Hello,

We are a small firm that builds glazing equipment to order, about 40 cells a year, each for one customer. We need a windscreen priming cell: a six-axis robot with two fixtures that hold the glass.

The larger pane is 1,360 mm wide where we centre it, the smaller 1,180 mm. Both are 5 mm thick and bent to a 12 m radius across their width. The convex face must be wiped with cleaner and then primed in a band round the edge, without a tool change. People load the glass from the aisles, convex face toward them, and must stay out of the robot's space. Panes differ by up to 2 mm in shape, and contact must hold. Primer must not drip between panes. We must be able to adapt a fixture to other glass without a new frame.

Customers also hang their own tools on the robot, so it must carry 120 kg with the centre of mass up to 250 mm in front of the tool flange. The flange is ISO 9409-1-125-6-M10 and must reach 2.3 m from the robot's vertical axis. The robot must swing through 90 degrees in 2.5 s with that load, and turn through at least 270 degrees in all, for a later third station. If the control fails, the three main axes must meet mechanical stops. With the power off, the arm must stay where it is.

A fixture must roll out through a door 2.5 m wide and 2.0 m high, and weigh no more than 350 kg. The cell stands on a concrete floor, indoors, and runs two shifts.

We supply the control cabinet with its amplifiers (200 V three-phase, 12 kW), 24 V for the fixtures, and air at 0.5 MPa.

Regards

The designer's answer:

**Reaching over the glass**

The loader stands in the aisle with the convex face toward him, and that is the face to prime. If I turned the glass to the robot, he would have to load through the frame. If I put the robot in front, it would stand in his place. So the robot stands behind both fixtures, which I set at right angles, and reaches over their tops with a tool that hangs down in front of the pane.

That settles the height. At the top edge of the large pane the wrist centre stands 1,950 mm out and 2,427 mm above the floor. With the robot on the floor its shoulder is at 955 mm, and the wrist would be 2,290 mm from it. The arm gives 2,180 mm. A pedestal of 675 mm lifts the shoulder to 1,630 mm and brings the point within reach.

The lower corners settle the tool. With the felt at 45 degrees to axis 6, the wrist would have to go 2,420 mm out, and it reaches 2,363 mm. At 55 degrees it needs 2,290 mm, with the lower arm at 62 of its 65 degrees.

The lower arm is 940 mm long, the forearm 1,300 mm with an offset of 215 mm, and the shoulder stands 200 mm in front of axis 1. At the limits the flange reaches 200 + 940 sin 65° + 1,300 cos 15° + 215 sin 15° + 185 = 2,548 mm.

**Carrying 120 kg**

An elbow motor and its reducer weigh 85 kg. Mounted at the elbow, they would add 85 × 9.81 × 0.852 = 710 N m to axis 2. I put them at the shoulder instead, and drive the elbow through a 585 mm crank and a rod. The price is range: crank and lower arm must stay within 50 to 55 degrees of square, well short of where the linkage folds flat.

Axis 3 sees close to its worst load with the forearm level: 120 × 9.81 × 1.735 = 2,040 N m. Forearm and wrist add about 970 N m by estimate. Two steel counterweights of 90 kg each, 655 mm behind the shoulder, take off 1,160 N m. That leaves 1,850 N m against a rated 4,600.

Axis 2 carries about 370 kg at the elbow, 3,090 N m at full lean, and its own arm adds some 1,250 N m. That would leave almost nothing for acceleration. A counterweight on the lower arm would add still more mass to the turret, so I use two spring balancers from the elbow to the turret. Squeezed by 228 mm at 15.6 N/mm, they pull with 7,100 N on a lever of 233 mm, which is 1,660 N m. About 2,700 N m of load remains, against a rated 4,600. The 14 mm wire then sees about 515 MPa, so the springs are shot-peened and preset.

Both axes use a 30 N m servo on a 192.75:1 cycloidal reducer: 5,780 N m before losses, with the reducer rated at 4,900. At 90 deg/s the motor turns at 2,890 of its 3,000 rpm. Axis 1 has the same motor, a 24:88 gear pair and a hollow 35.6:1 reducer: 3,920 N m from the motor, 3,136 from the reducer.

At the drive's peak of 11,500 N m, with the linkage 55 degrees off square, the rod carries 11,500 / 0.585 / cos 55° = 34 kN. Its waist beside the lowest wrist motor is 47 × 40 mm, and off centre, which gives about 40 MPa in S235. The eyes see about 26 MPa beside their bearings, and under 100 with the notch.

Base, turret, lower arm and crank are sand castings. Forty a year pays for patterns but not for dies, and cores give me closed boxes with room for cables. The shape has to allow 1.2 degrees of draft and 3 mm of stock on cut faces. The base is grey iron; the turret and the moving shoulder parts are ductile iron, because they take shock. The lower arm hangs on its reducer by one side only, so its front and rear walls thicken toward the hub and run into it with a 45 mm radius. The counterweights are flame-cut plate, and the pedestal is a weldment of plate and 200 mm hollow section on eight M20 anchors.

**Down the forearm**

Wrist motors at the wrist would load axis 3 and drag their wires across the bend. I put all three behind the elbow, where they help to balance the forearm. They drive three concentric members: a short sleeve for axis 4, and a tube and a shaft that run on to mitre gears and belts in the fork. The reducers come last, so gear backlash is divided by their ratios.

| Axis | Motor torque through the gears | Rated | Load with 120 kg |
|---|---|---|---|
| 4 | 5.5 × 3.27 × 59 = 1,060 N m | 840 | 512 |
| 5 | 5.5 × 2.5 × 56 = 770 N m | 600 | 512 |
| 6 | 5.5 × 1.5 × 87 = 718 N m | 340 | depends on the offset |

The load is 1,177 N at 185 + 250 mm. Axis 6 allows 289 mm of offset from its own axis. Housing, forearm, fork and wrist body are cast in A356 to keep this end light. Gears are hobbed in 16MnCr5, hardened and ground. Motors, reducers, bearings, belts and mitre gears are bought.

**Twelve cables through a turning joint**

The harness rises on axis 1 through a 90 mm bore. Its cables stand 360 deg/m of twist, so 150 degrees each way needs at least 417 mm of free length. A guide low in the base and a clamp in the turret give 455 mm, or 330 deg/m. The clamp must be closed with axis 1 in mid-range. The wrist cables then hang in a loop, wind on a saddle at the shoulder and climb inside the lower arm with slack for the elbow.

**Glass, felts and wheels**

The nest leans at 70 degrees, so the pane lies back on its rests before the vacuum takes hold. The rests and cups stand on threaded stems with lock nuts, and are set to each customer's glass. Air-driven pegs centre the pane, then draw back. Frames are 40 mm slotted aluminium section with laser-cut plates: light to push, and changed for an order without tooling.

Each felt sits on a sprung valve with 10 mm of stroke, worked at 5 mm and open after 1.5 mm. A pane may therefore lie 3.5 mm low or 5 mm high. A quarter turn of axis 6 changes from cleaner to primer.

**Building and servicing it**

The turret is built up on its table and reducer and bolted to the base, and the base to the pedestal. Lower arm and crank go in between the turret's ears, and the reducers enter from outside. The upper arm is assembled aside and pinned in, then weights and balancers follow, and the harness is clamped last. The axis 1 motor comes out through the turret's back cover, and the connector panel pulls out 200 mm on its service loop. Two datums on the base take a fixture for zeroing.

**Check against the brief**

The changes called for below aren't in the model yet: it still has the primer's track above the lip and the nest at its lower height, and it lacks the fence or light curtain, the larger dampers on axis 1 and the dowels at the dock blocks.

- Reach: met, 2,548 mm for 2,300.
- 120 kg at 250 mm: met for holding torque on every axis, with estimated masses for the arm. The closest is axis 5, with 512 N m and some 20 of the wrist's own against 600. The tilting load on the bearings of the wrist reducers is to be tested.
- 90 degrees in 2.5 s: about 1.9 s, from 3,130 N m on an estimated 1,750 kg m². To be tested.
- Turning range: met, 300 degrees for 270.
- Clean and prime round the edge: the primer's felt reaches the top and sides of the large pane. Missed along the bottom, where the band runs about 62 mm above the lip that carries the glass. Before release the track must run down to the lip and the nest must stand higher for it, as the lower arm already leans 62 of its 65 degrees at the lower corners. How much higher has to be worked out, with the tool's clearance to the lip, and comes off the 240 mm left under the door. The cleaner's track and the full round of the small pane are to be tested.
- People out of the robot's space: missed. The robot reaches over into the aisle in front of the glass, and nothing keeps the loader out of its way there. A fence or light curtain must be added and wired into the cabinet's stop circuit before anyone loads. Where it stands has to be worked out from the robot's reach with its tool and from the time the loaded arm takes to stop.
- 2 mm of shape error: met, as the felt follows 3.5 mm. Whether the other 1.5 mm covers docking and the arm's sag has to be worked out.
- No dripping: the valves shut when lifted. To be tested.
- Other glass: met. Both fixtures are built on the same design of frame; glass of another outline takes its own nest plate, border, rails, lips and peg plates, and air slides of a suitable stroke.
- Stops: axis 1, axis 2 and the elbow's linkage each run onto polyurethane buffers past the controller's limits. Whether these catch the loaded arm at full speed is to be tested. On axis 1 the sum is against it: ½ × 1,750 × 1.57² = 2,160 J meet one 50 × 30 mm buffer, which takes a few hundred at most. Larger dampers must be fitted there.
- Holding without power: every motor has a brake. To be tested with full load.
- Door: met as drawn, for 2.5 × 2.0 m. A fixture is 1.95 m wide, 2.25 m with its castors swung out, and 1.76 m high.
- Fixture mass: about 300 kg by estimate. To be weighed.
- Flange, air and 24 V: met, with six M10 on 125 mm, air slides rated at 0.5 MPa and 0.3 A a fixture.
- Two shifts: to be tested, once the life of the reducers, belts and balancer springs has been worked out.
- Concrete floor: not shown. The anchors' pull in an emergency stop must be calculated, and I need the slab's strength and thickness from you.
- 12 kW: to be tested. The motors' ratings add up to 21.3 kW, so the supply can't feed all axes at full rating at once. The controller in your cabinet must therefore be set to cap their joint draw at 12 kW, which slows moves that load several axes.

One weakness stays open: two M10 screws in clearance holes dock each fixture, with no dowels. These must be added at the dock blocks. Until then, after a fixture has been rolled out, its position must be checked before priming.

design.py (build123d, millimetres) builds the pieces and their assembly, and ends with product, the parts list, where each made piece names the folder of its shop programs. Its other words: bodies: what moves as one, the first standing still; joins: how the copies of a body hold; joints: a tree, each at 0 in the pose drawn; stops: copies that meet at the end of a range; loops: pins that close a linkage; couples: gears, screws, belts and cables; springs: their two ends; cables: drawn only; order: each copy with the way it comes from, and how far; show: about six seconds of the product at work; stands: false if it is held, hung or bolted down; mounted: what a wall, door or bench holds; yearly: how many are made in a year; spec: the ratings, loads, sizes and flows of such a product; drives: what moves each axis; tools: tool points with their payload; tolerances: datums, sizes and fits that matter, by piece. Part 1 of 7:

FILE: design.py
"""Glazing cell: a six-axis parallelogram robot on a pedestal, between two wheeled windscreen fixtures."""
from collections import defaultdict, namedtuple
from contextlib import contextmanager
from functools import cache, partial
from math import acos, atan, atan2, ceil, cos, degrees, hypot, pi, radians, sin, sqrt, tan

from build123d import *


X, Y, Z = Vector(1, 0, 0), Vector(0, 1, 0), Vector(0, 0, 1)
SIDES = (1, -1)
DRAFT = 1.2  # sand castings
STOCK = 3  # left on the castings for the cutter
PLATE_STOCK = 5  # faced off the thickness of rolled plates that seat a reducer or a motor
SLIP, WIDE_SLIP = 0.04, 0.15  # play of pilots on the diameter, and of those in wide milled bores
PRESS, RING_FIT, SEAT_FIT = 0.04, 0.02, 0.03  # interference of pins, and of bearing rings on ground and on cut seats
LIGHT_FIT = 0.01  # that of small bearings in steel
SLIDING_SHAFT, SLIDING_BORE = 0.02, 0.03  # play of a bearing ring that slides on its seat: g6 and G7
LEAD = 0.8  # lead-in chamfers
EDGE_BREAK = 0.3  # taken off the cut edges of the large plates before they are painted

# Axes
TURRET_TURN, ARM_LEAN, FOREARM_DIP, WRIST_BEND, FLANGE_TURN = -77.7, 41.5, 41.3, 38, 10
FOOT_Z, BASE_H, SLEW_H = 675, 190, 90
SHOULDER_X, SHOULDER_Z = 200, 675
ARM_L, LEVER_L, FOREARM_Z, FOREARM_L, FLANGE_X = 940, 585, 215, 1300, 185

# Base
BASE_R, BASE_NOSE_W, BASE_NOSE_Y, BASE_W, BASE_REAR_Y = 280, 374, -290, 540, 375
BASE_WALL, BASE_DECK, FOOT_T = 22, 40, 28  # walls
FOOT_BOLTS = [(s * x, y) for x, y in ((218, -255), (305, 280)) for s in SIDES]
FOOT_OUTLINE = [(225, -297, 10), (262, -262, 10), (262, -198, 10), (200, -150, 10), (262, 170, 10), (345, 245, 10), (345, 330, 10), (300, 375, 10), (300, 462, 10)]
PANEL_W, PANEL_H, PANEL_T, PANEL_Z, PANEL_RIM = 480, 120, 4, 95, 18
GASKET_FREE, GASKET_T = 5, 3.5  # foam, squeezed by 30%
FLOAT = 0.5  # end play of a bearing that doesn't locate its shaft

# Axis 1, inside
SLEW_D, SLEW_CARRIER_D, SLEW_BORE, SLEW_CASE_BC, SLEW_CARRIER_BC, SLEW_SEAT = 470, 370, 130, 424, 300, 5
TABLE_D, TABLE_T, PIPE_D, PIPE_BORE = 508, 30, 100, 90
SLEW_MODULE, SLEW_WHEEL_TEETH, SLEW_PINION_TEETH, SLEW_FACE, SLEW_RATIO = 2.5, 88, 24, 26, 35.6
SLEW_MOTOR_X = SLEW_MODULE * (SLEW_WHEEL_TEETH + SLEW_PINION_TEETH) / 2
SLEW_GEAR_Z, SLEW_WHEEL_BC = -32, 150
SLEW_MIDDLE, SLEW_SWING = -90, 150  # the harness hangs untwisted in the middle of the range
BUNDLE_Z, BUNDLE_FREE, BUNDLE_GRIP, BUNDLE_FRONT = 64, 455, 16, 30  # it twists on the axis, from a guide low in the base to a clamp high in the turret
STAY_X, STAY_W, STAY_T, STAY_FOOT, STAY_EDGE, STAY_PIN_D, STAY_PIN_L, STAY_PIN_PLAY = -56, 64, 4, 56, 10, 5, 12, 0.4  # the brackets of both
STAY_SCREW_X, STAY_PIN_X, STAY_PITCH = -28, -46, 40  # in each foot, from its heel

# Turret
TURRET_Y, SLOT_Y, TURRET_WALL, TURRET_FLOOR = 236, 123, 20, 70
TAIL_Y, TAIL_X, WELL_Y, SERVICE_X = 112, -228, 60, (-180, 155)  # the motor of axis 1 comes out through the tail
LUG_X, LUG_Z, LUG_R, LUG_IN = 160, 905, 40, 192
LUG_PIN_D = 25
TURRET_OUTLINE = [(2, 0), (301, 0), (320, 63, 40), (367, 122, 20), (373, 141, 20), (379, 260, 600), (391, 346, 600), (438, 506, 8), (434, 521, 8), (394, 567, 8), (394, 768, 12),
                  (337, 831, 12), (289, 858, 12), (LUG_X + 62, 858, 12), (LUG_X + 30, LUG_Z + LUG_R, 30), (LUG_X - 30, LUG_Z + LUG_R, 30), (LUG_X - 62, 858, 12), (76, 856, 12), (2, 755, 12)]
SLOT_FLOOR = [(460, 566), (365, 566, 10), (290, 515, 80), (190, 508, 80), (60, 380), (-300, 150)]
HATCH_X, HATCH_Z, HATCH_W, HATCH_H, HATCH_T, HATCH_RIM, LID_T = 190, 300, 120, 156, 10, 16, 2

# Main motors and shoulder reducers
Motor = namedtuple("Motor", "af corner length brake pilot bc screw shaft shaft_l shoulder end_thread core encoder plugs")
MAIN = Motor(166, 46, 292, 60, 110, 136, 10, 32, 62, 8, 10, 98, (70, 26), (40, 17))
MOTOR_CAP_L, MOTOR_CAP_T = 37, 3
RV_D, RV_PILOT, RV_CARRIER_D, RV_CASE_BC, RV_CARRIER_BC, RV_RATIO = 325, 284, 253, 305, 190, 192.75  # RV-500N size
RV_OUT_Y, RV_FLANGE_Y, RV_BACK_Y, RV_PLATE_D = 85, 172, 212, 334
HUB_R, HUB_IN, HUB_OUT, HUB_GAP, HUB_BORE = 150, 28, 118, 6, 70

# Lower arm, crank and rod
ARM_FOOT_Y, ARM_Y, ARM_FORK_Y, ARM_BOSS_Y, ARM_EAR_R, ARM_BOSS_R, ARM_CROTCH, ARM_WALL = 110, 170, 120, 200, 98, 86, 770, 16
ARM_OUTLINE = [(-78, 70), (112, 70), (107, 220, 30), (7, 610, 30), (7, 660, 30), (55, 780, 30), (ARM_EAR_R - 2, ARM_L), (2 - ARM_EAR_R, ARM_L), (-168, 680, 80), (-172, 560, 200), (-95, 220, 200)]
ARM_RECESS = [(62, 250, 15), (-28, 590, 15), (-135, 590, 15), (-66, 250, 15)]
WEB_Y, WEIGHT_Y, WEIGHT_SLOT_Y, WEB_WALL = 105, 255, 44, 25
ARM_SCOOP = [(250, ARM_CROTCH), (-35, ARM_CROTCH), (-250, 514)]
SCOOP_RELIEF_X, SCOOP_RELIEF_Y = 7, 40  # under the lowest wrist motor, so that the levers land first when their buffers give
WEB_OUTLINE = [(-60, -16), (-145, -16, 30), (-265, 38, 30), (-388, 38, 20), (-560, 125), (-600, -170), (-270, -175, 30), (-130, -118, 30), (-60, -118)]
WEIGHT_OUTLINE = [(-782, 186, 14), (-798, 170, 14), (-816, 97, 8), (-818, 38, 8), (-620, -186, 8), (-506, -35, 8), (-499, 92, 8), (-584, 146, 8), (-718, 192, 8)]
ROD_RELIEF = [(-530, -14), (-400, 61), (-400, 250), (-530, 250)]
ROD_W, ROD_H, ROD_EYE_R, ROD_PIN_D, ROD_SLEEVE_D = 40, 66, 56, 40, 52

# Overtravel: each stop meets its buffer a little beyond the controller's limit
SLEW_STOP, LEAN_STOPS, FOLD_STOPS = 63, (-53, 68), (-51, 57.5)  # axis 1, and as far beyond its other end; axis 2; axis 3 less axis 2
BUFFER_D, BUFFER_H, STRIP_L, STRIP_W, STRIP_PITCH = 50, 30, 100, 25, 70
DOG_R, DOG, DOG_SEAT, DOG_PITCH = 279, (40, 120, 80), 3, 70  # under the turret's nose
SLEW_BLOCK_DEPTH, SLEW_BLOCK_H, SLEW_BLOCK_PITCH, SPOT_DEPTH = 56, 60, 36, 2  # behind the turret
STRIKER_W, HORN_AT, HORN_D, HORN_Y, CATCH_Y = 50, (-60, 255), 62, 178, 152  # under the lower arm and on its right side

# Balancers
CAN_D, CAN_WALL, CAN_Y, CAN_TOP, CAN_L, CAN_END_T = 168, 7, 272, 128, 520, 30
TRUNNION_D, EYE_W, EYE_SIZE, BUSH_D, BUSH_L, PLUNGER_D, PISTON_T = 35, 56, 64, 44, 50, 35, 20
SPRING_WIRE, SPRING_D, SPRING_COILS, SPRING_FREE, SPRING_FITTED = 14, 150, 10, 455, 320  # shot-peened and preset

# Elbow housing, along the forearm from the elbow axis
BARREL_R, BARREL_FRONT, BARREL_REAR, NECK_R, CASE_FLANGE_R, CASE_JOINT, CASE_FLANGE_T = 148, 138, -52, 126, 140, -112, 24
CASE_R, CASE_REAR, CASE_WALL, CASE_BC, BLOCK_Y, BLOCK_R = 91, -235, 13, 244, 94, 75
LEVER_Y, LEVER_IN, LEVER_SLOT, ELBOW_SHAFT_D = 114, 58, 23, 60
LEVER_OUTLINE = [(60, -62, 40), (60, 72, 20), (-20, 72, 100), (-140, 105, 80), (-165, 130, 15), (-250, 130, 15), (-433, 60, 30), (-LEVER_L - 58, 58, 55), (-LEVER_L - 58, -60, 55), (-390, -72, 60), (-236, -45, 100)]
HOOD_Y, HOOD_TOP, HOOD_BOTTOM, HOOD_END, HOOD_CAP_L, HOOD_T = 55, 220, 66, -565, 34, 2

# Wrist motors and gears
SMALL = Motor(90, 28, 200, 45, 80, 100, 6, 19, 37, 6, 6, 50, (40, 30), (17, 12))
GEAR_MODULE, GEAR_FACE, WHEEL_TEETH, TWIST_TEETH, TWIST_PINION_TEETH, ROLL_PINION_TEETH = 2, 16, 72, 30, 20, 22
BEND_TEETH, BEND_IDLER_TEETH, BEND_PINION_TEETH = 60, 34, 24
TWIST_MOTOR_Z = FOREARM_Z - GEAR_MODULE * (TWIST_TEETH + TWIST_PINION_TEETH) / 2
BEND_MOTOR_Z = IDLER_Z = FOREARM_Z - GEAR_MODULE * WHEEL_TEETH
ROLL_MOTOR_Z = IDLER_Z - GEAR_MODULE * (WHEEL_TEETH + ROLL_PINION_TEETH) / 2
TO_BEND_PINION, TO_BEND_WHEEL = (GEAR_MODULE * (BEND_IDLER_TEETH + teeth) / 2 for teeth in (BEND_PINION_TEETH, BEND_TEETH))
BEND_IDLER_Z = (FOREARM_Z + BEND_MOTOR_Z) / 2 - (TO_BEND_WHEEL ** 2 - TO_BEND_PINION ** 2) / (2 * (FOREARM_Z - BEND_MOTOR_Z))
BEND_IDLER_Y = sqrt(TO_BEND_PINION ** 2 - (BEND_IDLER_Z - BEND_MOTOR_Z) ** 2)
TWIST_GEAR_X, BEND_GEAR_X, ROLL_GEAR_X = -220, -187, -155
ROLL_D, ROLL_CARRIER_D, ROLL_CASE_BC, ROLL_CARRIER_BC, ROLL_RATIO, ROLL_REAR, ROLL_FRONT, ROLL_SLEEVE_D = 250, 200, 226, 140, 59, 24, 94, 75
ROLL_SPIGOT, BEND_TUBE_D, BEND_TUBE_BORE, SHAFT_D = 110, 40, 30, 17

# Forearm and wrist
TUBE_R, TUBE_WALL, TUBE_ROUND_END, TUBE_END, TUBE_NECK_D, NOSE_D, NOSE_END, FORK_BC = 114, 10, 654, 815, 200, 110, 900, 160
FORK_Y, FORK_Z, FORK_CORNER, CHEEK_IN, CHEEK_R, CROTCH_X, CROTCH_TIP, BEVEL_X = 110, 96, 17, 86, 88, 1080, 1135, 1000
COVER_START, COVER_T, COVER_WALL = 910, 42, 5
CARTRIDGE_D, CARTRIDGE_FLANGE_D, CARTRIDGE_BC, CARTRIDGE_IN, CARTRIDGE_OUT = 116, 150, 133, 67, 118
Mitre = namedtuple("Mitre", "module teeth face bore hub end screw key")
TUBE_MITRE, BEND_MITRE, TWIST_MITRE = Mitre(3, 32, 16, 40, 62, 72, 6, 22), Mitre(3, 32, 16, 17, 36, 64, 5, 20), Mitre(2.5, 20, 11, 17, 35, 40, 5, 14)
PULLEY_TEETH, PULLEY_D, PULLEY_W, PULLEY_KEY, BELT_W, BELT_T = 22, 54.7, 27, 20, 20, 3  # HTD 8M
TENSIONER_D, TENSIONER_AT, TENSIONER_THROW = 52, 21, 4
WRIST_Y, WRIST_Z, WRIST_BACK, WRIST_BOX, WRIST_NOSE_R, WRIST_NOSE = 83, 96, -112, 118, 82, 162
BEND_D, BEND_CARRIER_D, BEND_CASE_BC, BEND_CARRIER_BC, BEND_RATIO, BEND_SEAT_Y = 170, 140, 156, 92, 57, 42
TWIST_D, TWIST_CARRIER_D, TWIST_CASE_BC, TWIST_CARRIER_BC, TWIST_RATIO, TWIST_SEAT_X, TWIST_OUT_X = 140, 112, 126, 97, 87, 112, 166
WRIST_DOWEL_D, WRIST_DOWEL_L, WRIST_DOWEL_IN = 8, 20, 11  # two diamond pins in each joint that carries the torque of axis 5 or 6, beside the pilot that centres it
FLANGE_D, FLANGE_BC, FLANGE_PILOT = 160, 125, 80  # ISO 9409-1-125-6-M10

# Tool, along axis 6 from the flange
TOOL_IN, TOOL_Z, TOOL_T, TOOL_L, TOOL_HOLE_D, TOOL_HOLE_X, TOOL_HOLE_PITCH = 73, 75, 15, 580, 66, 68, 110
POT_D, POT_L, NOZZLE, HOLDER, FELT_D, FELT_L, TOOL_END_T = 76, 110, (100, 85), (70, 135), 16, 25, 20
TIP_D, TIP_DEPTH, TIP_STROKE, TIP_OPENS, TIP_WORK = 20, 56, 10, 1.5, 5  # the sprung valve behind each felt
NOZZLE_TILT, HOLDER_TILT = 55, 70  # each felt is angled on a bevel of its block, so that it stands square on the glass all round the pane
NOZZLE_REACH, HOLDER_REACH, TIP_SET_BACK = 54, 57, 44
WIPER_W, WIPER_L, WIPER_FOOT, WIPER_T = 50, 170, 55, 5

# Pedestal
DECK_W, DECK_T, SOLE_W, SOLE_T, SOLE_Z, COLUMN_W, COLUMN_WALL, RIB_W, RIB_T, WEB_W, LEG_AT = 1020, 20, 1340, 20, 160, 200, 8, 110, 20, 300, 280

# Fixtures, with the front toward -y
LEFT_AT, RIGHT_AT = (22, -1700), (1655, 23)
SECTION, FRAME_X, REAR_Y, FRONT_POST_Y, INNER_X, INNER_Y, INNER_FOOT = 40, 918, 570, -46, 343, 345, 660
RUNG_Z, MID_BAR_Z, GUSSET, GUSSET_T = (510, 955, 1240, 1600), 1110, 105, 8
BEAM_Y, BEAM_W, BEAM_Z, BEAM_T, BEAM_POST, SILL_Z, SILL_T = (-171, 664), 112, 182, 10, (60, 80, 4), 331, 15
CASTOR_D, CASTOR_W, CASTOR_TRAIL, CASTOR_PLATE, CASTOR_HOLES = 140, 42, 56, (106, 130), (80, 104)
SHELF, SHELF_T = (124, 270), 12

# Nests: u across, v up the slope and n out of the side plates
NEST_Z, NEST_TILT, SIDE_U, SIDE_V, SIDE_T = 1092, 70, (752, 977), 612, 15
BORDER_N, BORDER_T, BORDER_V, BORDER_U, NEST_T, BACK_N = 35, 15, (-440, 545), (742, 716), 12, -89
LOCK_V, LOCK_U, LOCK_W, LOCK_H, LOCK_STEP = (-270, 435), (665, 868), 110, 48, 756
PIVOT_V, SLIDE_U, SLIDE_W, SLIDE_T = 70, (760, 900), 108, 12
ROLLER_D, ROLLER_L, LOW_ROLLER = 42, 115, (411, -468)
BOX_U, BOX_Z, BOX_DEPTH, BOX_T, HANGER_W, HANGER_T, HANGER_V, HANGER_Z = (270, 708), (320, 672), 90, 2, 40, 10, (-398, -525), 535
STOP_V, STOP_N, STOP_L, STOP_BAR, BRIDGE_X, BRIDGE_Y, BRIDGE_Z, BRIDGE_T = 535, -180, 550, 30, (45, 321), (290, 440), 1742, 15
PANE_R, PANE_T, PANE_CROWN = 12000, 5, 82  # the pane is bent across its width; the height of its back over the middle of the nest plate
POST_H, CUP_D, CUP_ARM, CROWN_U = (69, 78), 70, (130, 34, 20), 300
Nest = namedtuple("Nest", "window plate_u rail_top rail_foot rail_u roller_u stroke low_posts high_posts cups pins windows")
LEFT_NEST = Nest(((505, -290), (605, 415), 495, -235), 640, (660, 425), (585, -405), 535, 775, 75,
                 [(535, 370), (520, 168), (493, -45), (455, -238)], [(283, 420), (243, -205), (168, 255), (168, 25), (0, -190), (0, 445)],
                 [(534, 262, 180), (514, 55, 180), (480, -150, 180), (148, 413, -100), (122, -205, 90), (0, 170, 90)],
                 [(140, 523), (215, 520), (320, 510), (440, 493), (555, 470), (646, 456)], [(400, 409), (107, 439)])
RIGHT_NEST = Nest(((482, -290), (492, 365), 455, -235), 560, (552, 355), (540, -400), 490, 635, 25,
                  [(452, 320), (447, 42), (432, -240)], [(242, 390), (208, -210), (0, 415), (168, 225), (168, -18), (0, -197)],
                  [(437, 173, 180), (437, -115, 180), (140, 372, -110), (137, -205, 90), (0, 165, 90)], [], [])

# Materials and finishes
IRON, DUCTILE, CAST_ALU, ALU, SECTION_ALU = "cast iron", "ductile iron", "aluminium A356", "aluminium 6061-T6", "aluminium 6063-T6"
S235, C45, CRMO, CASE_STEEL, NYLON, ACETAL = "mild steel S235", "steel C45", "alloy steel 42CrMo4", "case-hardening steel 16MnCr5", "PA12", "acetal (POM)"
YELLOW, BLACK, DARK_GREY, PALE_YELLOW, GREEN, SALMON = "#dedb10 paint", "#141414 paint", "#474745 paint", "#f0ee84 paint", "#74d874 paint", "#f07c7c paint"
WHITE, CREAM, ORANGE, CYAN, PINK, TAN = "#f4f4ec paint", "#f4f4b0 paint", "#ee7410 paint", "#74e4dc paint", "#e070d8 paint", "#e0a878 paint"
BLUE, LAVENDER, TEAL, ROSE, RED, BRIGHT, BLACKENED = "#8484e0 paint", "#b4b4e8 paint", "#64c8c0 paint", "#f0b8ac paint", "#e01010 paint", "steel", "blackened steel"

# Features that many pieces share

PITCH = {3: 0.5, 4: 0.7, 5: 0.8, 6: 1, 8: 1.25, 10: 1.5, 12: 1.75, 16: 2, 20: 2.5, 25: 1.5}
CLEARANCE = {3: 3.4, 4: 4.5, 5: 5.5, 6: 6.6, 8: 9, 10: 11, 12: 13.5, 16: 17.5, 20: 22}
COUNTERBORE = {3: 6.5, 4: 8, 5: 10, 6: 11, 8: 15, 10: 18, 12: 20, 16: 26, 20: 33}
KEYS = {17: (5, 3, 2.3), 19: (6, 3.5, 2.8), 32: (10, 5, 3.3), 40: (8, 3, 2.3), 75: (12, 3, 3.3)}  # DIN 6885: width, depth in shaft, depth in hub

Drilled = namedtuple("Drilled", "at way d depth tap thread screw sink ream cone point", defaults=(0, 0, 0, 0, False, 0, False))
Bored = namedtuple("Bored", "at way d depth cored keep fit", defaults=(0, 0, False))
Faced = namedtuple("Faced", "at way length width depth")
Slotted = namedtuple("Slotted", "at way along length width depth")


def frame(at, way):
    """The plane through a point whose normal is way."""
    way = Vector(way)
    return Plane(Vector(at), Y if abs(way.X) > 0.99 else X - way * way.X, way)


def side(y=0):
    """The plane of a side view: its x and y are the piece's x and z."""
    return Plane.XZ.offset(-y)


def circle(at, way, d, count, start=None):
    """The points of a bolt circle."""
    start = 180 / count if start is None else start
    return [frame(at, way).from_local_coords(polar(d / 2, start + 360 * k / count)) for k in range(count)]


def tapped(points, way, m, thread, through=0):
    return [Drilled(Vector(p), Vector(way), m - PITCH[m], through or thread + 3 * PITCH[m], m, through or thread) for p in points]


def clear(points, way, m, depth, sink=0):
    return [Drilled(Vector(p), Vector(way), CLEARANCE[m], depth, screw=m, sink=sink) for p in points]


def drilled(points, way, d, depth, ream=False):
    return [Drilled(Vector(p), Vector(way), d, depth, ream=ream) for p in points]


def countersunk(points, way, m, depth):
    return [h._replace(cone=2.3 * m) for h in clear(points, way, m, depth)]


def clamping(points, way, depth, sunk=0):
    """Holes for the screws that hold a piece on the mill; sunk, their heads lie under a face that is cut."""
    return [*(h._replace(point=True) for h in drilled(points, way, 17.5, sunk) if sunk), *drilled(points, way, 9, depth)]


def head_recess(points, way, d=17.5):
    """Sinks the head of a screw that holds a casting on the mill under the face that is cut there."""
    return [Drilled(Vector(p) - way * STOCK, way, d, STOCK + 5, point=True) for p in points]


def set_screw(z, m, bore, d):
    """A tapped hole through a hub, opposite its keyway."""
    return tapped([(-d / 2, 0, z)], X, m, 0, through=d / 2 - bore / 2 + 2)


DIMPLE, DIMPLE_TIP = 1.5, 2  # the depth of its wall, and that at which the screw's tip meets its cone


def dimple(holes, d):
    """The seat of a set screw's tip in its shaft, which fixes the hub along it."""
    return [Drilled(Vector(-d / 2, 0, h.at.Z), X, CLEARANCE[h.tap], DIMPLE, point=True) for h in holes]


def grease_hole(at, way, wall):
    return Drilled(Vector(at), Vector(way), 10 - PITCH[10], wall + 2, 10, min(wall + 2, 16))


def dowel_holes(at, way, d, start=0, depth=WRIST_DOWEL_IN + 1):
    """Two reamed holes across a bolt circle of the wrist."""
    return drilled(circle(at, way, d, 2, start), way, WRIST_DOWEL_D, depth, ream=True)


def keyseat(d, z, length):
    return Slotted(Vector(d / 2, 0, z), -X, Z, length, KEYS[d][0], KEYS[d][1])


def rod(at, way, d, length):
    return Solid.make_cylinder(d / 2, length, frame(at, way))


def cutters(feature):
    """What a drilled, bored or faced feature takes away."""
    f = feature
    if isinstance(f, Faced):
        return [Solid.make_box(f.length, f.width, f.depth, frame(f.at, f.way).shift_origin(frame(f.at, f.way).from_local_coords((-f.length / 2, -f.width / 2))))]
    if isinstance(f, Slotted):
        with BuildSketch() as slot:
            SlotOverall(f.length, f.width)
        return [Solid.extrude(Plane(f.at, f.along, f.way) * slot.sketch.face(), f.way * f.depth)]
    if isinstance(f, Bored):
        r, spigot, lead = f.d / 2, f.keep / 2, LEAD * f.fit  # every seat and spigot has a lead-in
        corners = [(spigot - lead, 0), (r, 0), (r, f.depth), (spigot, f.depth), (spigot, lead)] if spigot else [(r, lead), (r, f.depth), (0, f.depth), (0, 0), (r + lead, 0)]
        section = Face(Wire.make_polygon([(x, 0, z) for x, z in dict.fromkeys(corners)]))
        return [frame(f.at, f.way) * Solid.revolve(section, 360, Axis.Z)]
    steps = [(f.tap, f.thread), (COUNTERBORE.get(f.screw), f.sink), (f.d, f.depth)]
    mouth = [Solid.make_cone(f.cone / 2, f.d / 4, f.cone / 2 - f.d / 4, frame(f.at, f.way))] if f.cone else []
    point = [Solid.make_cone(f.d / 2, 0.1, 0.3 * f.d - 0.06, frame(f.at + f.way * f.depth, f.way))] if f.point else []
    return mouth + [rod(f.at, f.way, d, depth) for d, depth in steps if d and depth] + point


def machine(features):
    """Cuts the features out of the piece that is being built."""
    for feature in (f for f in features if not isinstance(f, Drilled)):
        add(cutters(feature), mode=Mode.SUBTRACT)
    for step in (0, 1, 2):
        if tools := [c[step] for f in features if isinstance(f, Drilled) and len(c := cutters(f)) > step]:
            add(tools, mode=Mode.SUBTRACT)


def outline(points, plane=Plane.XY):
    """A face through (x, y) or (x, y, corner radius)."""
    with BuildSketch() as sketch:
        face = Face(Wire.make_polygon([p[:2] for p in points]))
        add(face if face.normal_at().Z > 0 else -face)
        for x, y, r in (p for p in points if len(p) > 2):
            fillet(sketch.vertices().sort_by_distance((x, y, 0))[0], r)
    return plane * sketch.sketch.face()


def box(x0, x1, y0, y1, r=0):
    """The corners of a rectangle, for outline()."""
    return [(x, y, r) if r else (x, y) for x, y in ((x0, y0), (x1, y0), (x1, y1), (x0, y1))]


def mirrored(half):
    """The corners of an outline that is symmetric about its y axis."""
    return [*half, *[(-p[0], *p[1:]) for p in reversed(half) if p[0]]]


def disc(d, plane=Plane.XY, at=(0, 0)):
    return plane * Pos(*at) * Face(Wire.make_circle(d / 2))


def across(points, y0, y1, mode=Mode.ADD):
    """Extrudes a side outline from y0 to y1."""
    extrude(outline(points, side(y0)), y1 - y0, dir=Y, mode=mode)


def drafted(face, up, down=0, mode=Mode.ADD, draft=DRAFT):
    """Extrudes a face from the parting both ways, with draft."""
    for half, amount in ((face, up), (-face, down)):
        if amount:
            extrude(half, amount, taper=draft, mode=mode)


def on_flank(at, out, y):
    """Where a point of a side outline lies at y once the casting has its draft, and the way out of it there."""
    tilt = radians(DRAFT) * (1 if y > 0 else -1)
    return at - out * y * tan(tilt) + Y * y, out * cos(tilt) + Y * sin(tilt)


def chamfered(profile):
    """The corners of a turned profile (r, z) or (r, z, chamfer), with the chamfers worked in."""
    corners = []
    for k, p in enumerate(profile):
        here = Vector(p[:2])
        near = [profile[k - 1], profile[(k + 1) % len(profile)]] if len(p) > 2 else []
        corners += [tuple(here + (Vector(q[:2]) - here).normalized() * p[2])[:2] for q in near] or [tuple(p)]
    return corners


def turned(profile, plane=Plane.XY, mode=Mode.ADD):
    """Revolves a profile about the plane's normal."""
    revolve(plane * outline(chamfered(profile), Plane.XZ), Axis(plane.origin, plane.z_dir), mode=mode)


def sleeve(bore, d, z0, z1, lead=0):
    """The profile of a plain ring, or of a plain pin if it has no bore."""
    edge = (lead,) if lead else ()
    inner = edge if bore else ()
    return [(bore / 2, z0, *inner), (d / 2, z0, *edge), (d / 2, z1, *edge), (bore / 2, z1, *inner)]


def lathed(profile, features=()):
    """A turned piece with what is drilled and milled in it."""
    with BuildPart() as piece:
        turned(profile)
        machine(features)
    return piece.part


def flat(corners, t, features=(), z=0):
    """A piece of plate, with its underside at z."""
    with BuildPart() as piece:
        extrude(outline(corners, Plane.XY.offset(z)), t)
        machine(features)
    return piece.part


def grid(xs, ys, z):
    return [(x, y, z) for x in xs for y in ys]


def both(size):
    return size, -size


def octagon(af, corner):
    a, b = af / 2, af / 2 - corner
    return mirrored([(b, -a), (a, -b), (a, b), (b, a)])


BACKLASH = 0.15


def bend_radius(t):
    return 1.5 * t


def folded(path, t, width):
    """Adds a strip of sheet along a centre line in XY, from z = 0 to width."""
    points, r = [Vector(*p) for p in path], bend_radius(t)
    ways = [(b - a).normalized() for a, b in zip(points, points[1:])]
    faces = [[], []]
    for p, a, b in zip(points, ways[:1] + ways, ways + ways[-1:]):
        out, turn = Z.cross(a + b) / (1 + a.dot(b)) * t / 2, a.cross(b).Z
        for edge, s in zip(faces, SIDES):
            edge.append((*tuple(p + out * s)[:2], *([r if turn * s > 0 else r + t] if abs(turn) > 1e-6 else [])))
    extrude(outline(faces[0] + faces[1][::-1]), width, dir=Z)


def flank(module, teeth):
    """Radius and half thickness as an angle up a 20 degree involute tooth, from the root to the tip."""
    pitch, angle = module * teeth / 2, radians(20)
    base, root, tip = pitch * cos(angle), pitch - 1.25 * module, pitch + module
    half = lambda r: (pi * module - 2 * BACKLASH) / (4 * pitch) + tan(angle) - angle - tan(acos(base / r)) + acos(base / r)
    low = max(base, root + 0.35 * module)
    return [(root, half(low) + 0.2 * module / root), *((r, half(r)) for r in (low, (low + tip) / 2, tip))]


def toothed(rows, teeth, z=0):
    """The face of a gear with a tooth on +x."""
    edges = []
    for k in range(teeth):
        rise, fall = ([Vector(*polar(r, 360 * (k + n) / teeth + s * degrees(a)), z) for r, a in rows] for s, n in ((-1, 0), (1, 0)))
        following = Vector(*polar(rows[0][0], 360 * (k + 1) / teeth - degrees(rows[0][1])), z)
        edges += [Edge.make_line(*rise[:2]), Edge.make_three_point_arc(*rise[1:]), Edge.make_line(rise[-1], fall[-1]),
                  Edge.make_three_point_arc(*fall[:0:-1]), Edge.make_line(fall[1], fall[0]), Edge.make_line(fall[0], following)]
    return Face(Wire(edges))


def cut_teeth(module, teeth, z0, z1):
    gaps = Face(Pos(0, 0, z0) * Wire.make_circle(module * (teeth / 2 + 2)), [toothed(flank(module, teeth), teeth, z0).outer_wire()])
    extrude(gaps, z1 - z0, dir=Z, mode=Mode.SUBTRACT)


def cut_keyway(bore, z0, z1):
    width, _, depth = KEYS[bore]
    extrude(outline(box(0, bore / 2 + depth, -width / 2, width / 2), Plane.XY.offset(z0)), z1 - z0, mode=Mode.SUBTRACT)


# The list of pieces

PIECES, MAKERS = {}, {}


def xyz(point):
    return [round(c, 5) + 0 for c in Vector(point)]


def female(holes):
    return [{"male": False, "d": h.tap, "pitch": PITCH[h.tap], "from": xyz(h.at), "to": xyz(h.at + h.way * h.thread)} for h in holes if isinstance(h, Drilled) and h.tap]


def thread(at, way, d, length, male=True, pitch=None):
    return [{"male": male, "d": d, "pitch": pitch or PITCH[d], "from": xyz(at), "to": xyz(Vector(at) + way * length)}]


def listed(name, maker, **entry):
    PIECES[name], MAKERS[name] = entry, maker
    return name


def made(name, material, finish, **more):
    """Lists a piece that the shop makes; its folder is named after its function."""
    return lambda maker: MAKERS[listed(name, maker, folder=maker.__name__.removeprefix("make_"), material=material, finish=finish, **more)]


def bought(name, what, finish, material="steel", **more):
    return lambda maker: MAKERS[listed(name, maker, bought=what, material=material, finish=finish, **more)]

# Castings: each has an outer skin, a cored room, and features that are machined


def casting(skin, rooms, features):
    with BuildPart() as piece:
        add(skin)
        for room in rooms:
            add(room, mode=Mode.SUBTRACT)
        machine(features)
    return piece.part


def base_plan(inset, z):
    nose, rear = BASE_NOSE_W / 2 - inset, BASE_W / 2 - inset
    flank = [(*polar(BASE_R - inset, a), 200) for a in (-38, -13)]
    return outline(mirrored([(nose, BASE_NOSE_Y + inset, 14), (nose, -232 + inset, 6), *flank, (rear, 45, 60), (rear, BASE_REAR_Y - inset, 14)]), Plane.XY.offset(z))


@cache
def base_skin():
    with BuildPart() as skin:
        drafted(outline(mirrored(FOOT_OUTLINE), Plane.XY.offset(-STOCK)), FOOT_T + STOCK)
        drafted(base_plan(-3, -STOCK), BASE_H + STOCK)
    return skin.part


EARTH_AT = Vector(208, 236, 118)  # on a boss that is left bare and faces the panel's opening


@cache
def base_rooms():
    with BuildPart() as room:
        drafted(base_plan(BASE_WALL, -STOCK), BASE_H - BASE_DECK, draft=2)
        extrude(outline(box(EARTH_AT.X - 16, BASE_W / 2, EARTH_AT.Y - 28, EARTH_AT.Y, 6), Plane.XY.offset(EARTH_AT.Z - 16)), 50, mode=Mode.SUBTRACT)
        add(rod((0, 0, BASE_H - BASE_DECK - 10), Z, SLEW_BORE, BASE_DECK + 10))
        across(box(PANEL_RIM - PANEL_W / 2, PANEL_W / 2 - PANEL_RIM, PANEL_Z + PANEL_RIM - PANEL_H / 2, PANEL_Z + PANEL_H / 2 - PANEL_RIM, 12), BASE_REAR_Y - 40, BASE_REAR_Y + 10)
        across(box(-PANEL_W / 2 - 3, PANEL_W / 2 + 3, PANEL_Z - PANEL_H / 2 - 3, PANEL_Z + PANEL_H / 2 + 3, 6), PANEL_Y, BASE_REAR_Y + 10)
    return [room.part]


PANEL_Y = BASE_REAR_Y - 2
PANEL_SCREWS = [(x * (PANEL_W / 2 - 8), z * (PANEL_H / 2 - 8)) for x in (-1, -0.5, 0, 0.5, 1) for z in SIDES]
BASE_SLEW_HOLES = clear(circle((0, 0, BASE_H - BASE_DECK), Z, SLEW_CARRIER_BC, 12), Z, 16, BASE_DECK - SLEW_SEAT)
BASE_FOOT_HOLES = clear([(x, y, FOOT_T) for x, y in FOOT_BOLTS], -Z, 20, FOOT_T, sink=3)
EARTH_HOLE = tapped([EARTH_AT], -Y, 6, 14)
SLEW_BUFFER = Vector(DOG_R, DOG[1] / 2 + BUFFER_H).rotate(Axis.Z, SLEW_STOP)  # the foot of the buffer on the +x end of the slew block
SLEW_BLOCK_AT = Vector(0, SLEW_BUFFER.Y, BASE_H - SPOT_DEPTH)
SLEW_BLOCK_BOLTS = grid(both(SLEW_BLOCK_PITCH / 2), [8], 0)
DATUMS = grid(both(150), [-252], BASE_H)  # the mastering fixture is pinned and screwed here, and takes the tool flange to set all six zeros
STAY_SCREWS, STAY_PINS = ([Vector(x, y) for y in both(STAY_PITCH / 2)] for x in (STAY_SCREW_X, STAY_PIN_X))
GUIDE_FOOT = Plane(Rot(0, 0, SLEW_MIDDLE) * Pos(STAY_X, 0, BASE_H - BASE_DECK) * Rot(180, 0, 0))


def stay_seat(foot):
    """The blind threads and the dowel holes under the foot of a bracket of the harness."""
    screws, pins = ([foot.from_local_coords(p) for p in points] for points in (STAY_SCREWS, STAY_PINS))
    return [*tapped(screws, -foot.z_dir, 6, 14), *drilled(pins, -foot.z_dir, STAY_PIN_D, STAY_PIN_L - STAY_T + 1, ream=True)]


BASE_CUTS = [
    Faced((0, 82, -STOCK), Z, 700, 770, STOCK),
    Bored((0, 0, BASE_H - BASE_DECK - STOCK), Z, SLEW_CARRIER_BC + 40, STOCK, cored=SLEW_BORE), *BASE_SLEW_HOLES,
    Bored((0, 0, BASE_H), -Z, SLEW_CARRIER_D, SLEW_SEAT, cored=SLEW_BORE, fit=True), *BASE_FOOT_HOLES,
    *tapped([(x, PANEL_Y, PANEL_Z + z) for x, z in PANEL_SCREWS], -Y, 5, 10), *EARTH_HOLE, *stay_seat(GUIDE_FOOT),
    Bored(SLEW_BLOCK_AT + Z * SPOT_DEPTH, -Z, 140, SPOT_DEPTH), *tapped([SLEW_BLOCK_AT + p for p in SLEW_BLOCK_BOLTS], -Z, 20, 0, through=BASE_DECK + STOCK),
    *[cut for x, y, z in DATUMS for cut in (
        Bored((x, y, z), -Z, 56, SPOT_DEPTH), *drilled([(x + 13, y, z - SPOT_DEPTH)], -Z, 12, 16, ream=True), *tapped([(x - 13, y, z - SPOT_DEPTH)], -Z, 10, 18))],
]
BASE_CLAMPS = clamping([(s * x, y, -STOCK) for x, y in ((238, -214), (270, 425)) for s in SIDES], Z, FOOT_T + STOCK, sunk=10)


@made("Base", IRON, DARK_GREY)
def make_base():
    return casting(base_skin(), base_rooms(), [*BASE_CUTS, *BASE_CLAMPS])


HORN = Vector(HORN_AT[0], 0, HORN_AT[1]).rotate(Axis.Y, LEAN_STOPS[0])
CATCH_OUT = Y.cross(HORN).normalized()
CATCH_AT = Vector(SHOULDER_X, 0, SHOULDER_Z) + HORN - CATCH_OUT * (HORN_D / 2 + BUFFER_H - 2 * CATCH_Y * tan(radians(DRAFT)))
CATCH_BUFFER = on_flank(CATCH_AT, CATCH_OUT, -CATCH_Y)


def catch_outline():
    """The bracket behind the right ear, on whose buffer the arm's horn lands."""
    tip, root = (CATCH_AT + Y.cross(CATCH_OUT) * along for along in (-36, 90))
    return [(tip.X, tip.Z, 6), (tip.X - 8, tip.Z - 34, 12), (root.X, root.Z - 100), (root.X, root.Z)]


@cache
def turret_skin():
    with BuildPart() as skin:
        drafted(outline(TURRET_OUTLINE, side()), TURRET_Y, TURRET_Y)
        drafted(outline([(TAIL_X, TABLE_T - STOCK - 2), (30, TABLE_T - STOCK - 2), (30, 385), (TAIL_X, 220)], side()), TAIL_Y, TAIL_Y)
        drafted(outline(catch_outline(), side()), CATCH_Y + BUFFER_D / 2 + 4)
    return skin.part


SADDLE_R, SADDLE_TIE = 65, 20  # the wrist's cables wind on a saddle on the lower arm's hub, and are tied to it so many degrees ahead of the arm
GROMMET_X, GROMMET_Z, GROMMET_SIZE = SHOULDER_X + SADDLE_R + 5, (488, 522), (44, 76)  # they hang plumb through this
ROOF = [(298, 494, 80), (198, 487, 80)]  # the inside of the turret's roof


def grommet_plan(oversize, z):
    x, y = (size / 2 + oversize for size in GROMMET_SIZE)
    return outline(box(GROMMET_X - x, GROMMET_X + x, -y, y, 12 + oversize), Plane.XY.offset(z))


def on_edge(high, low, z):
    """The point at z of a rear edge of a side outline, and the way out of it."""
    high, low = (Vector(p[0], 0, p[1]) for p in (high, low))
    return low + (high - low) * (z - low.Z) / (high.Z - low.Z), (high - low).cross(Y).normalized()


def on_slope(x):
    """The point of the turret's back at x, and the way out of it."""
    high, low = (Vector(p[0], 0, p[1]) for p in (SLOT_FLOOR[3:5] if x > SLOT_FLOOR[4][0] else SLOT_FLOOR[4:]))
    return low + (high - low) * (x - low.X) / (high.X - low.X), (high - low).cross(Y).normalized()


@cache
def turret_rooms():
    inner, tail = TURRET_Y - TURRET_WALL, TAIL_Y - TURRET_WALL
    with BuildPart() as slot:
        across([*SLOT_FLOOR, (-300, 1000), (460, 1000)], -SLOT_Y, SLOT_Y)
        across(box(0, 300, 858, 1000), -LUG_IN, LUG_IN)
        add(rod((SHOULDER_X, -TURRET_Y - 1, SHOULDER_Z), Y, RV_PILOT - 2 * STOCK, 2 * TURRET_Y + 2))
        add([rod((SHOULDER_X, s * (RV_FLANGE_Y + STOCK), SHOULDER_Z), Y * s, RV_PLATE_D - 2 * STOCK, 70) for s in SIDES])
    with BuildPart() as room:
        belly = [(26, TURRET_FLOOR, 10), (296, TURRET_FLOOR, 10), (348, 140, 30), (368, 350, 200), (408, 500, 10), (372, 535, 10), *ROOF]
        across([*belly, (64, 368, 100), (26, 342, 10)], -inner, inner)
        for s in SIDES:
            ring = [(SHOULDER_X + x, SHOULDER_Z + z, 150) for x, z in (polar(RV_PLATE_D / 2 + 22, a) for a in (-50, -77, -103, -130))]
            across([(26, 300), (350, 300), (368, 500), (368, 585, 6), *ring, (26, 595, 6)], *sorted((s * (SLOT_Y + TURRET_WALL), s * (inner - 0.5))))
        across([(SERVICE_X[0], TURRET_FLOOR, 10), (SERVICE_X[1], TURRET_FLOOR), (SERVICE_X[1], 490), (SERVICE_X[0], 260)], -tail, tail)
        well = [(WELL_Y, 170, 15), (WELL_Y, -26, 10), (150, -26, 15), (150, -100, 15), (95, -150, 15), (95, -190, 15), (52, -234, 15)]
        extrude(outline(mirrored(well), Plane((0, 0, -1), Y, Z)), TURRET_FLOOR + 10)
        add(rod((0, 0, -1), Z, TABLE_D + 4 - 2 * STOCK, TABLE_T - STOCK + 1))
        w, h = HATCH_W / 2 - HATCH_RIM - 2, HATCH_H / 2 - HATCH_RIM - 2
        across(box(HATCH_X - w, HATCH_X + w, HATCH_Z - h, HATCH_Z + h, 12), -TURRET_Y - 1, TURRET_Y + 1)
        extrude(grommet_plan(0, 470), 60)
    return [slot.part, room.part]


SLEW_BOLTS = circle((0, 0, 0), Z, SLEW_CASE_BC, 16)
TURRET_BOLTS = [p for p in SLEW_BOLTS if p.X < -200 or 0 < p.X < 200]
HATCH_SCREWS = [(x * (HATCH_W - HATCH_RIM) / 2, z * (HATCH_H - HATCH_RIM) / 2) for x in SIDES for z in SIDES]
GLAND_X, GLAND_Z, GLAND_D, GLAND_PITCH = 62, 490, 60, 80  # the plugs pass through
LEDGE_BUFFER = (Vector(414, 0, 544), Vector(46, 0, 40).normalized())
SLEW_DOWELS, SLEW_DOWEL_D = [Vector(-SLEW_CASE_BC / 2, 0, 0), Vector(*polar(SLEW_CASE_BC / 2, 67.5))], 12
SLEW_PIN_L, SLEW_PIN_OUT = 26, 12  # the table has a round dowel in its first hole, and a diamond pin in each end of its second
HATCH_HOLES = [h for s in SIDES for h in tapped([(HATCH_X + x, s * TURRET_Y, HATCH_Z + z) for x, z in HATCH_SCREWS], -Y * s, 5, 0, through=TURRET_WALL + 1)]
LUG_HOLES = [h for s in SIDES for h in drilled([(LUG_X, s * TURRET_Y, LUG_Z)], -Y * s, LUG_PIN_D, TURRET_Y - LUG_IN, ream=True)]
BACK_SCREW_X, BACK_SCREW_Y = (-200, -10, 110), TAIL_Y - TURRET_WALL / 2
BACK_THREADS = [h for at, out in map(on_slope, BACK_SCREW_X) for h in tapped([at + Y * y for y in both(BACK_SCREW_Y)], -out, 6, 16, 16 * (at.X > SLOT_FLOOR[4][0]))]
BACK_STRIP_X, BACK_STRIP_H = -145, 15  # the crank lands on these
BACK_STRIPS = [Plane(at + out * LID_T + Y * y, Y.cross(out), out) for at, out in [on_slope(BACK_STRIP_X)] for y in both(BACK_SCREW_Y)]
BACK_STRIP_THREADS = [h for p in BACK_STRIPS for h in tapped([p.from_local_coords((x, 0, -LID_T)) for x in both(STRIP_PITCH / 2)], -p.z_dir, 6, 16)]
RV_CASE_SCREWS, RV_CARRIER_SCREWS = 24, 18  # M12 at 55 kN and M16 at 103 kN hold 30 and 26 kN m, above the reducer's shock rating of 24.5
RV_DOWEL_D, RV_DOWEL_L = 10, 30  # the pilot centres each case, and two diamond pins clock it, so that it keeps its zero
RV_DOWELS = {s: drilled(circle((SHOULDER_X, s * RV_FLANGE_Y, SHOULDER_Z), Y, RV_CASE_BC, 2, 0), -Y * s, RV_DOWEL_D, RV_DOWEL_L / 2 + 2, ream=True) for s in SIDES}

CLAMP_PITCH, ROOF_CLAMP_Y, (ROOF_AT, ROOF_UP) = 24, 105, on_edge(*ROOF, (ROOF[0][1] + ROOF[1][1]) / 2)  # the fixed ends of the hanging loops
ROOF_CLAMPS, ROOF_T = {s: Plane(ROOF_AT + Y * s * ROOF_CLAMP_Y, Y * s, -ROOF_UP) for s in SIDES}, (Vector(SLOT_FLOOR[3][0], 0, SLOT_FLOOR[3][1]) - ROOF_AT).dot(ROOF_UP)
ROOF_HOLES = {s: countersunk([p.from_local_coords((0, y, -ROOF_T)) for y in both(CLAMP_PITCH / 2)], -ROOF_UP, 6, ROOF_T + 1) for s, p in ROOF_CLAMPS.items()}
TURRET_CUTS = [
    Bored((0, 0, -1), Z, TABLE_D + 4, TABLE_T + 1), *tapped([p + Z * TABLE_T for p in TURRET_BOLTS], Z, 12, 30),
    *drilled([p + Z * TABLE_T for p in SLEW_DOWELS], Z, SLEW_DOWEL_D, 17, ream=True), *LUG_HOLES,
    *[cut for s in SIDES for cut in (
        Bored((SHOULDER_X, s * TURRET_Y, SHOULDER_Z), -Y * s, RV_PLATE_D, TURRET_Y - RV_FLANGE_Y, cored=RV_PILOT - 2 * STOCK, fit=True),
        Bored((SHOULDER_X, s * RV_FLANGE_Y, SHOULDER_Z), -Y * s, RV_PILOT, RV_FLANGE_Y - SLOT_Y + 1, cored=RV_PILOT - 2 * STOCK, fit=True),
        *tapped(circle((SHOULDER_X, s * RV_FLANGE_Y, SHOULDER_Z), Y, RV_CASE_BC, RV_CASE_SCREWS), -Y * s, 12, 24), *RV_DOWELS[s], *ROOF_HOLES[s],
        Bored((GLAND_X, s * TURRET_Y, GLAND_Z), -Y * s, GLAND_D, TURRET_WALL + 1),
        *tapped([(GLAND_X, s * TURRET_Y, GLAND_Z + z) for z in both(GLAND_PITCH / 2)], -Y * s, 5, 12))],
    *tapped([LEDGE_BUFFER[0] + LEDGE_BUFFER[1] * 0.05], -LEDGE_BUFFER[1], 8, 12), *tapped([CATCH_BUFFER[0]], -CATCH_BUFFER[1], 8, 12), *BACK_THREADS, *BACK_STRIP_THREADS,
    Bored((DOG_R, 0, -1), Z, 130, DOG_SEAT + 1), *tapped(grid([DOG_R], both(DOG_PITCH / 2), DOG_SEAT), Z, 16, 32),
]


@made("Turret", DUCTILE, YELLOW)
def make_turret():
    return casting(turret_skin(), turret_rooms(), [*TURRET_CUTS, *HATCH_HOLES])


def hub_room(s):
    """What a shoulder hub on side s leaves free: the seat of its reducer, and the half that the other hub takes."""
    return [rod((0, s * (RV_OUT_Y + STOCK), 0), Y * s, RV_CARRIER_D - 2 * STOCK, 50), rod((0, s * HUB_IN, 0), -Y * s, 2 * (HUB_R + HUB_GAP), 150), rod((0, -HUB_OUT, 0), Y, HUB_BORE, 2 * HUB_OUT)]


def hub_cuts(s):
    return [Bored((0, s * HUB_OUT, 0), -Y * s, RV_CARRIER_D, HUB_OUT - RV_OUT_Y, fit=True), *tapped(circle((0, s * RV_OUT_Y, 0), Y, RV_CARRIER_BC, RV_CARRIER_SCREWS), -Y * s, 16, 26)]


def arm_front(inset):
    foot, top = ARM_FOOT_Y - inset, ARM_Y - inset
    return outline(mirrored([(foot, -200), (foot, 230, 100), (top, 620, 100), (top, ARM_L + 200)]), Plane.YZ.offset(-300))


def striker_outline():
    """The rib under the arm, whose foot lands on the buffer of the turret's ledge."""
    at, out = (v.rotate(Axis.Y, -LEAN_STOPS[1]) for v in (LEDGE_BUFFER[0] + LEDGE_BUFFER[1] * BUFFER_H - Vector(SHOULDER_X, 0, SHOULDER_Z), LEDGE_BUFFER[1]))
    root, tip = (at + Y.cross(out) * along for along in (-100, BUFFER_D / 2))
    return [(root.X, root.Z), (tip.X, tip.Z, 6), (tip.X - 8, tip.Z + 24, 12), (root.X, tip.Z + 60)]


@cache
def arm_skin():
    with BuildPart() as skin:
        drafted(outline(ARM_OUTLINE, side()), ARM_Y + 1, ARM_Y + 1)
        drafted(disc(2 * ARM_EAR_R + 4, side(), (0, ARM_L)), ARM_Y + 1, ARM_Y + 1)
        extrude(arm_front(0), 600, dir=X, mode=Mode.INTERSECT)
        drafted(disc(2 * HUB_R + 2, side()), HUB_OUT, HUB_OUT)
        drafted(disc(2 * ARM_BOSS_R + 6, side(), (0, ARM_L)), ARM_BOSS_Y + STOCK, ARM_BOSS_Y + STOCK)
        with BuildPart(mode=Mode.SUBTRACT):
            for s in SIDES:
                face = outline(ARM_RECESS, side(s * 180))
                drafted(-face if s < 0 else face, 100, draft=2)
            extrude(arm_front(6), 600, dir=X, mode=Mode.SUBTRACT)
        drafted(outline(striker_outline(), side()), STRIKER_W / 2, STRIKER_W / 2)
        drafted(disc(HORN_D, side(), HORN_AT), HORN_Y)
    return skin.part


STEADY = (100, 150, 24)  # 6020
ELBOW_BEARING = (ELBOW_SHAFT_D, 110, 29.75)  # 32212
ELBOW_SEAT_Y, ELBOW_CAP_BC, ELBOW_SEAL = 160, 136, (72, 95, 10)


ARM_BLEND = 45  # the front and rear walls thicken toward the hub, and run into its inner face with this radius
ARM_HOLLOW = [(-44, 118, 20), (78, 118, 20), (88, 220, 30), (-12, 608, 30), (-12, 662, 30), (22, 748, 10), (-26, 748, 10), (-153, 597, 10), (-153, 562, 100), (-76, 222, 200)]


@cache
def arm_rooms():
    seat, half, bore = hub_room(-1)
    with BuildPart() as eased:
        add(half)
        fillet(eased.faces().sort_by(Axis.Y)[0].edges(), ARM_BLEND)
    with BuildPart() as blend:
        drafted(outline(ARM_OUTLINE, side()), HUB_IN, HUB_IN)
        add(eased.part, mode=Mode.SUBTRACT)
    with BuildPart() as free:
        add(half)
        add(blend.part, mode=Mode.SUBTRACT)
        add(rod((0, -HUB_IN, 0), Y, STEADY[0] + 14, 2 * HUB_IN + STEADY[2] + STOCK), mode=Mode.SUBTRACT)
    with BuildPart() as room:
        across(ARM_HOLLOW, -ARM_Y, ARM_Y)
        extrude(arm_front(ARM_WALL + 4), 600, dir=X, mode=Mode.INTERSECT)
        extrude(outline(box(-135, -6, -66, 66, 12), Plane.XY.offset(610)), 170)
        across([*ARM_SCOOP, (-250, ARM_L + 150), (250, ARM_L + 150)], -ARM_FORK_Y, ARM_FORK_Y)
        across([*((x + SCOOP_RELIEF_X, z) for x, z in ARM_SCOOP[1:]), (ARM_SCOOP[-1][0], ARM_CROTCH)], -SCOOP_RELIEF_Y, SCOOP_RELIEF_Y)
        add(rod((0, -ARM_BOSS_Y - 5, ARM_L), Y, ELBOW_SEAL[1] - 2 * STOCK, 2 * ARM_BOSS_Y + 10))
    return [seat, free.part, bore, room.part]


ARM_BUFFER = (Vector(7 + 100 * 70 / 390, 0, 540), Vector(390, 0, 100).normalized())
CRANK_BUFFER_Z, CRANK_BUFFER_Y, SCOOP_STRIP_Z, SCOOP_STRIP_Y, SCOOP_STRIP_H = 510, 75, 725, 106, 30  # the crank and the levers land on these
CRANK_BUFFERS = [on_flank(*on_edge(*ARM_OUTLINE[-2:], CRANK_BUFFER_Z), y) for y in both(CRANK_BUFFER_Y)]
SCOOP_STRIPS = [Plane(at + Y * y, Y.cross(out), out) for at, out in [on_edge(*ARM_SCOOP[1:], SCOOP_STRIP_Z)] for y in both(SCOOP_STRIP_Y)]
ARM_CLAMP_Z = 300  # holds the wrist's cables on the inside of the rear wall
ARM_CLAMP_AT, ARM_REAR = on_edge(*ARM_HOLLOW[-2:], ARM_CLAMP_Z)
ARM_CLAMP = Plane(ARM_CLAMP_AT, Y, -ARM_REAR)
REAR_WALL = (on_edge(*ARM_OUTLINE[-2:], ARM_CLAMP_Z)[0] - ARM_CLAMP_AT).dot(ARM_REAR)
ARM_CLAMP_HOLES = countersunk([ARM_CLAMP.from_local_coords((0, y, -REAR_WALL)) for y in both(CLAMP_PITCH / 2)], -ARM_REAR, 6, REAR_WALL + 1)
SADDLE, SADDLE_SCREWS = Plane((0, 0, 0), Z.rotate(Axis.Y, SADDLE_TIE), Y), [(*polar(88, a), -HUB_IN) for a in (170, 260)]
ARM_CUTS = [
    *hub_cuts(-1), *tapped([SADDLE.from_local_coords(p) for p in SADDLE_SCREWS], -Y, 5, 12),
    Faced((0, HUB_IN + STEADY[2] + STOCK, 0), -Y, 125, 125, STOCK),
    Bored((0, HUB_IN + STEADY[2], 0), -Y, 146, STEADY[2], keep=STEADY[0] + SEAT_FIT, fit=True),
    *[cut for s in SIDES for cut in (
        Faced((0, s * (ARM_BOSS_Y + STOCK), ARM_L), -Y * s, 180, 180, STOCK),
        Bored((0, s * ARM_BOSS_Y, ARM_L), -Y * s, ELBOW_BEARING[1], ARM_BOSS_Y - ELBOW_SEAT_Y, cored=ELBOW_SEAL[1] - 2 * STOCK, fit=True),
        Bored((0, s * ELBOW_SEAT_Y, ARM_L), -Y * s, ELBOW_SEAL[1], ELBOW_SEAT_Y - ARM_FORK_Y + 1, cored=ELBOW_SEAL[1] - 2 * STOCK, fit=True),
        *tapped(circle((0, s * ARM_BOSS_Y, ARM_L), Y, ELBOW_CAP_BC, 6), -Y * s, 10, 23))],
    *[h for at, out in (ARM_BUFFER, *CRANK_BUFFERS) for h in tapped([at], -out, 8, 12)], *ARM_CLAMP_HOLES,
    *[h for p in SCOOP_STRIPS for h in tapped([p.from_local_coords((x, 0)) for x in both(STRIP_PITCH / 2)], -p.z_dir, 6, 13)],
]
HUB_CLAMP = polar((HUB_R + RV_CARRIER_D / 2) / 2, 45)[0]
ARM_CLAMPS = [*clamping(grid(both(HUB_CLAMP), [-HUB_OUT], -HUB_CLAMP), Y, HUB_OUT - HUB_IN), *[h for s in SIDES for h in clamping(grid((-100, 20), [s * ARM_Y], 810), -Y * s, ARM_Y - ARM_FORK_Y)]]


@made("Lower arm", DUCTILE, YELLOW)
def make_lower_arm():
    return casting(arm_skin(), arm_rooms(), [*ARM_CUTS, *ARM_CLAMPS])


@cache
def crank_skin():
    with BuildPart() as skin:
        drafted(disc(2 * HUB_R + 2, side()), HUB_OUT, HUB_OUT)
        drafted(outline(WEB_OUTLINE, side()), WEB_Y, WEB_Y)
        drafted(outline(WEIGHT_OUTLINE, side()), WEB_Y + STOCK, WEB_Y + STOCK)
    return skin.part


WEIGHT_TIES = [(-770, 35), (-670, -70)]  # bolts from the right through both weights, and through posts in the slot


@cache
def crank_rooms():
    with BuildPart() as slot:
        across([(-850, 250), (-850, -220), (-520, -220), (-520, 20, 40), (-480, 110), (-480, 250)], -WEIGHT_SLOT_Y, WEIGHT_SLOT_Y)
        across(ROD_RELIEF, -ROD_W / 2 - 5, ROD_W / 2 + 5)
        add([rod((x, -WEIGHT_SLOT_Y, z), Y, 44, 2 * WEIGHT_SLOT_Y) for x, z in WEIGHT_TIES], mode=Mode.SUBTRACT)
        add(rod((-LEVER_L, -WEB_Y - 5, 0), Y, ROD_SLEEVE_D - 2 * STOCK, 2 * WEB_Y + 10))
    with BuildPart() as pocket:
        across([(-497, -220), (-497, 52, 10), (-390, 14, 20), (-270, 14, 20), (-180, -28, 20), (-180, -220)], WEB_WALL - WEB_Y, WEB_Y - WEB_WALL)
    return [*hub_room(1), slot.part, pocket.part]


WEIGHT_DOWEL, DOWEL_D = (-740, 90), 16
CRANK_CUTS = [
    *hub_cuts(1), Bored((0, HUB_IN, 0), Y, STEADY[1] + SLIDING_BORE, STEADY[2] + FLOAT, cored=HUB_BORE, fit=True), Bored((0, HUB_IN + STEADY[2] + FLOAT, 0), Y, STEADY[1] - 16, 3, cored=HUB_BORE),
    *[cut for s in SIDES for cut in (
        Faced((-658, s * (WEB_Y + STOCK), 0), -Y * s, 326, 390, STOCK),
        Bored((-LEVER_L, s * WEB_Y, 0), -Y * s, ROD_SLEEVE_D, WEB_Y - WEIGHT_SLOT_Y + 1, cored=ROD_SLEEVE_D - 2 * STOCK, fit=True),
        *drilled([(WEIGHT_DOWEL[0], s * WEB_Y, WEIGHT_DOWEL[1])], -Y * s, DOWEL_D, 20, ream=True))],
    *clear([(x, -WEB_Y, z) for x, z in WEIGHT_TIES], Y, 16, 2 * WEB_Y),
]
CRANK_CLAMPS = [*clamping([(HUB_CLAMP, HUB_OUT, z) for z in both(HUB_CLAMP)], -Y, HUB_OUT - HUB_IN),
                *[h for s in SIDES for h in clamping([(x, s * (WEB_Y + STOCK), z) for x, z in ((-690, 140), (-625, -120))], -Y * s, WEB_Y + STOCK - WEIGHT_SLOT_Y, sunk=10)]]


@made("Crank", DUCTILE, YELLOW)
def make_crank():
    return casting(crank_skin(), crank_rooms(), [*CRANK_CUTS, *CRANK_CLAMPS])


def along_arm(x, z=FOREARM_Z):
    """The plane across the forearm at x: its x and y are the piece's y and z."""
    return Plane.YZ.offset(x).shift_origin((x, 0, z))


def pear(r, low, low_r):
    """The outline round the forearm's axis and the gears that lie below it."""
    with BuildSketch() as sketch:
        with Locations((0, (low - FOREARM_Z) / 2)):
            SlotCenterToCenter(FOREARM_Z - low, 2 * low_r, rotation=90)
        if r > low_r:
            Circle(r)
    return sketch.sketch.face()


TUBE_BEARING, TUBE_BEARING_X, TUBE_SEAL = (TUBE_NECK_D, 250, 24), 99, (230, 260, 15)  # 61840
SLEEVE_BEARING, CASE_LOW = (ROLL_SLEEVE_D, 95, 10), ROLL_MOTOR_Z + 28  # 61815
PINION_BEARING, KEEPER_BC = (30, 47, 9), 108  # 61906
PAD_X, PAD_W, PAD_L, PAD_H, BLOCK_BOSS_D = (-24, 112), 26, 140, 7, 168
